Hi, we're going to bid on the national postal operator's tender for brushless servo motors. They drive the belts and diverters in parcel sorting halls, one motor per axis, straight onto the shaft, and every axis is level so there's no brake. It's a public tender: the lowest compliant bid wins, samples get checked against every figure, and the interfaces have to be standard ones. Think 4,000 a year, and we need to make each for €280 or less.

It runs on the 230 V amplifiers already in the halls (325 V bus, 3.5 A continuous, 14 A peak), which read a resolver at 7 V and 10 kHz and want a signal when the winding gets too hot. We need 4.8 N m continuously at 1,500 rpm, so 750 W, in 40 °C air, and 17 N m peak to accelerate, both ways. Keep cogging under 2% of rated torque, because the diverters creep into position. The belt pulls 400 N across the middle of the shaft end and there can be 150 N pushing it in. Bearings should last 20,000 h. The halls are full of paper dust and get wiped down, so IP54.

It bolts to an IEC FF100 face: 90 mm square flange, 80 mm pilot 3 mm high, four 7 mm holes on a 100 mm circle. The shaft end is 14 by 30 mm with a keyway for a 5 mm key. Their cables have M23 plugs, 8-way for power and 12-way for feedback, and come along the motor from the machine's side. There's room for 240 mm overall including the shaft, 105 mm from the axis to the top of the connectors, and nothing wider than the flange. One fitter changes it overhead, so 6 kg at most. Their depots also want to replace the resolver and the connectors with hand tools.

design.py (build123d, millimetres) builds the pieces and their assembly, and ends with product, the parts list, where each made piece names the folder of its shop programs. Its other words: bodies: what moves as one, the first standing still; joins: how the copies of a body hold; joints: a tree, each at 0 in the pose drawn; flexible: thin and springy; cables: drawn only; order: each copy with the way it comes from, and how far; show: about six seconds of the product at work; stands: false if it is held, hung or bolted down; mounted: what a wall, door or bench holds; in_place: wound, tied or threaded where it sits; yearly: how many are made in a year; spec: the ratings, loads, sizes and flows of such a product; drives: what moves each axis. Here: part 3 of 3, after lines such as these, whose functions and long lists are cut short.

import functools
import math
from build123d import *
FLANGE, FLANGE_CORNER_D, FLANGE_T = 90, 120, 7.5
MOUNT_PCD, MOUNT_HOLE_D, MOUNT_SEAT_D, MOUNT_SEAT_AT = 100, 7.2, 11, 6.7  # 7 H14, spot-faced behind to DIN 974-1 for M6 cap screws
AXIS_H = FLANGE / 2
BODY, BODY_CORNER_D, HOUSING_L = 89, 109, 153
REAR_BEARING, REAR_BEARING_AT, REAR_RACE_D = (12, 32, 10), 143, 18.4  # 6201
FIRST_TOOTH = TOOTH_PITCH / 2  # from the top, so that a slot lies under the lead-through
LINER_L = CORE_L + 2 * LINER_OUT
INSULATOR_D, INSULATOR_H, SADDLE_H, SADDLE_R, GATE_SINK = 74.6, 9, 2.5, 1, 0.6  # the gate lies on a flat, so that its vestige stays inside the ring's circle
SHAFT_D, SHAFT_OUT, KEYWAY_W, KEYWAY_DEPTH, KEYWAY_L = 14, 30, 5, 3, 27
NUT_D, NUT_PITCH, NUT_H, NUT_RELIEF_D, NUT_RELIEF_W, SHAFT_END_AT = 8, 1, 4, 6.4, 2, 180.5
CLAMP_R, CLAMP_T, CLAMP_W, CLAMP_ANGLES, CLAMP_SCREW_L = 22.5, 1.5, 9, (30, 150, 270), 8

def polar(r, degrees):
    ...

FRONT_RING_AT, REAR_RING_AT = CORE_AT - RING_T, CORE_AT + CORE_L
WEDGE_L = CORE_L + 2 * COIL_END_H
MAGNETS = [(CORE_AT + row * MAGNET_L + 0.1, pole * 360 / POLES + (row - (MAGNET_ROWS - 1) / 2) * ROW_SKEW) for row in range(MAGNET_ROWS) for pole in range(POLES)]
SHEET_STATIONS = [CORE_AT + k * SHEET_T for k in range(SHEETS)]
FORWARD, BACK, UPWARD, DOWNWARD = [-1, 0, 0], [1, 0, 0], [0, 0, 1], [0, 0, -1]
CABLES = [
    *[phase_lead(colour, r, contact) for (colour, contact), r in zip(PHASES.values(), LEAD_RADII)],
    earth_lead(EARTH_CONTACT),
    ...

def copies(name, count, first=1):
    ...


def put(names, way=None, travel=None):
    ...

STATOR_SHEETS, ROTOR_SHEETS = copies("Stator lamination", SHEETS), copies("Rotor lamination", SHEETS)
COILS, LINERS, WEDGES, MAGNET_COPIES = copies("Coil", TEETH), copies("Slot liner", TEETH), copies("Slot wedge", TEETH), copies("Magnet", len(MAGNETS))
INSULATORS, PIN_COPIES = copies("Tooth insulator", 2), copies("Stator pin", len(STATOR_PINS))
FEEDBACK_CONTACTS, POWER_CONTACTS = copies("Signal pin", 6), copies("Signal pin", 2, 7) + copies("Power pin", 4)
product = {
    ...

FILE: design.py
    "joints": [{"name": "shaft", "type": "hinge", "on": "frame", "moves": "rotor", "at": [0, 0, AXIS_H], "axis": [1, 0, 0]}],
    # 224 turns a phase give 1.8 N m/A cold and 1.57 with the magnets at 115 C: 4.8 N m at 3.1 A, and 17 N m at 12.2 A with the iron saturating.
    # At 1500 rpm and rated torque it takes 175 V between lines. It loses 120 W in the copper (2.9 ohms a phase, cold) and 20 W in iron and bearings,
    # through the resin, the housing and the flange: at 0.65 K/W the winding stands 91 K above the room.
    "drives": [{"joint": "shaft", "by": ["Coil-1", "Magnet-1"], "rated": 4.8, "peak": 17, "speed": 9000, "brake": False}],
    "cables": CABLES,
    "order": [
        {"group": "stator", "steps": [
            put(STATOR_SHEETS[0]), *[put(name, BACK, 2) for name in STATOR_SHEETS[1:]],
            put(INSULATORS[0], FORWARD, 5), put(INSULATORS[1], BACK, 5), put(LINERS, BACK, LINER_L + INSULATOR_H),
            {"put": COILS, "in_place": "wound"}, put(WEDGES, BACK, WEDGE_L + 5), put("Thermal switch-1", BACK, 10), put("Connection board-1", BACK, 5)]},
        {"group": "rotor", "steps": [
            put("Shaft-1"), put("Balancing ring-1", BACK, SHAFT_END_AT - FRONT_RING_AT + 1), put("Core key-1", UPWARD, 15),
            *[put(name, BACK, SHAFT_END_AT - x + 1) for name, x in zip(ROTOR_SHEETS, SHEET_STATIONS)],
            put("Balancing ring-2", BACK, SHAFT_END_AT - REAR_RING_AT + 1),
            *[put(name, [0, *polar(1, 90 + turn)], 10) for name, (_, turn) in zip(MAGNET_COPIES, MAGNETS)],
            {"put": ["Band-1"], "in_place": "wound"},
            put(["Rear bearing inner ring-1", "Rear bearing outer ring-1"], BACK, SHAFT_END_AT - REAR_BEARING_AT + 1)]},
        {"group": "plate", "steps": [put("Bearing plate-1"), put("Plate O-ring-1", FORWARD, 10), put("Grommet-1", BACK, 12), put("Wave spring-1", FORWARD, 14)]},
        # The cover is wired on the bench: the tails are threaded out through the elbows, crimped, and drawn back with their inserts.
        {"group": "cover", "steps": [
            put("Cover-1"), put(copies("Connector gasket", 2), UPWARD, 5), put(copies("Connector base", 2), UPWARD, 5), put(copies("Connector screw", 8), UPWARD, 18),
            put(copies("Connector elbow", 2), UPWARD, 10), put(["Feedback insert-1", *FEEDBACK_CONTACTS], FORWARD, 28), put(["Power insert-1", *POWER_CONTACTS], FORWARD, 28)]},
        put("Housing-1"), put(PIN_COPIES, [0, *polar(1, 90 + FIRST_TOOTH)], 10), put("@stator", BACK, HOUSING_L),
        # Potted under vacuum, flange up, round a mandrel in the stator's bore; the mandrel's foot shuts the rear and holds the five leads upright
        {"put": ["Potting-1"], "in_place": "poured"},
        put(["Front bearing inner ring-1", "Front bearing outer ring-1"], BACK, HOUSING_L), put("Bore circlip-1", BACK, HOUSING_L),
        # A sleeve backs the front bearing's inner ring while the rotor is pressed through it
        put("@rotor", BACK, HOUSING_L + SHAFT_OUT + 2), put("Shaft circlip-1", FORWARD, SHAFT_OUT + 10), put("Shaft seal-1", FORWARD, SHAFT_OUT + 8),
        put("Dowel-1", BACK, 10), put("@plate", BACK, 44), put(copies("Plate screw", 4), BACK, 12),
        put(["Resolver rotor-1", "Resolver stator-1"], BACK, 28), put("Resolver washer-1", BACK, 12), put("Resolver nut-1", BACK, 10),
        # The resolver's stator is clamped at the null that leaves its leads nearest the top; they are cut to length and crimped after that
        *[put(name, [0, *polar(1, turn)], 3) for name, turn in zip(copies("Resolver clamp", 3), CLAMP_ANGLES)], put(copies("Clamp screw", 3), BACK, 22),
        put("Earth lug-1", BACK, 24), put("Earth lock washer-1", BACK, 24), put("Earth screw-1", BACK, 24),
        # The motor's leads, crimped before, are pushed into their sockets; the plugs go in while the cover is held off, and all is in view
        put("Lead guard-1", BACK, 25), put(copies("Guard screw", 2), BACK, 30), put(["Power socket-1", "Feedback socket-1"], BACK, 20),
        put("Cover gasket-1", BACK, 32), put(["Power plug-1", "Feedback plug-1"], DOWNWARD, 12),
        put("@cover", BACK, 32), put(copies("Cover washer", 4), BACK, 30), put(copies("Cover screw", 4), BACK, 46),
        put(copies("Shipping cap", 2), FORWARD, 15), put("Nameplate-1", UPWARD, 5), put("Rear label-1", BACK, 5),
    ],
    "show": [{"move": {"shaft": 180}, "seconds": 1}, {"move": {"shaft": 0}, "seconds": 1},
             {"move": {"shaft": 1080}, "seconds": 2.5, "steady": True}, {"move": {"shaft": 360}, "seconds": 1.5}],
    # In use it is bolted to a machine by its flange
    "stands": False, "mounted": ["Housing-1"],
    "spec": {
        "grams": 4940, "size": [217, FLANGE, 137], "volts": 230, "watts": 750, "ip": 54,
        "mates": [["Housing-1", f"PCD {MOUNT_PCD}"]],
        "loads": [{"on": "Shaft-1", "newtons": 400, "way": [0, 0, -1], "at": [-SHAFT_OUT / 2, 0, AXIS_H]},
                  {"on": "Shaft-1", "newtons": 150, "way": BACK, "at": [-SHAFT_OUT, 0, AXIS_H]},
                  {"joint": "shaft", "newton_metres": 17}],
    },
}
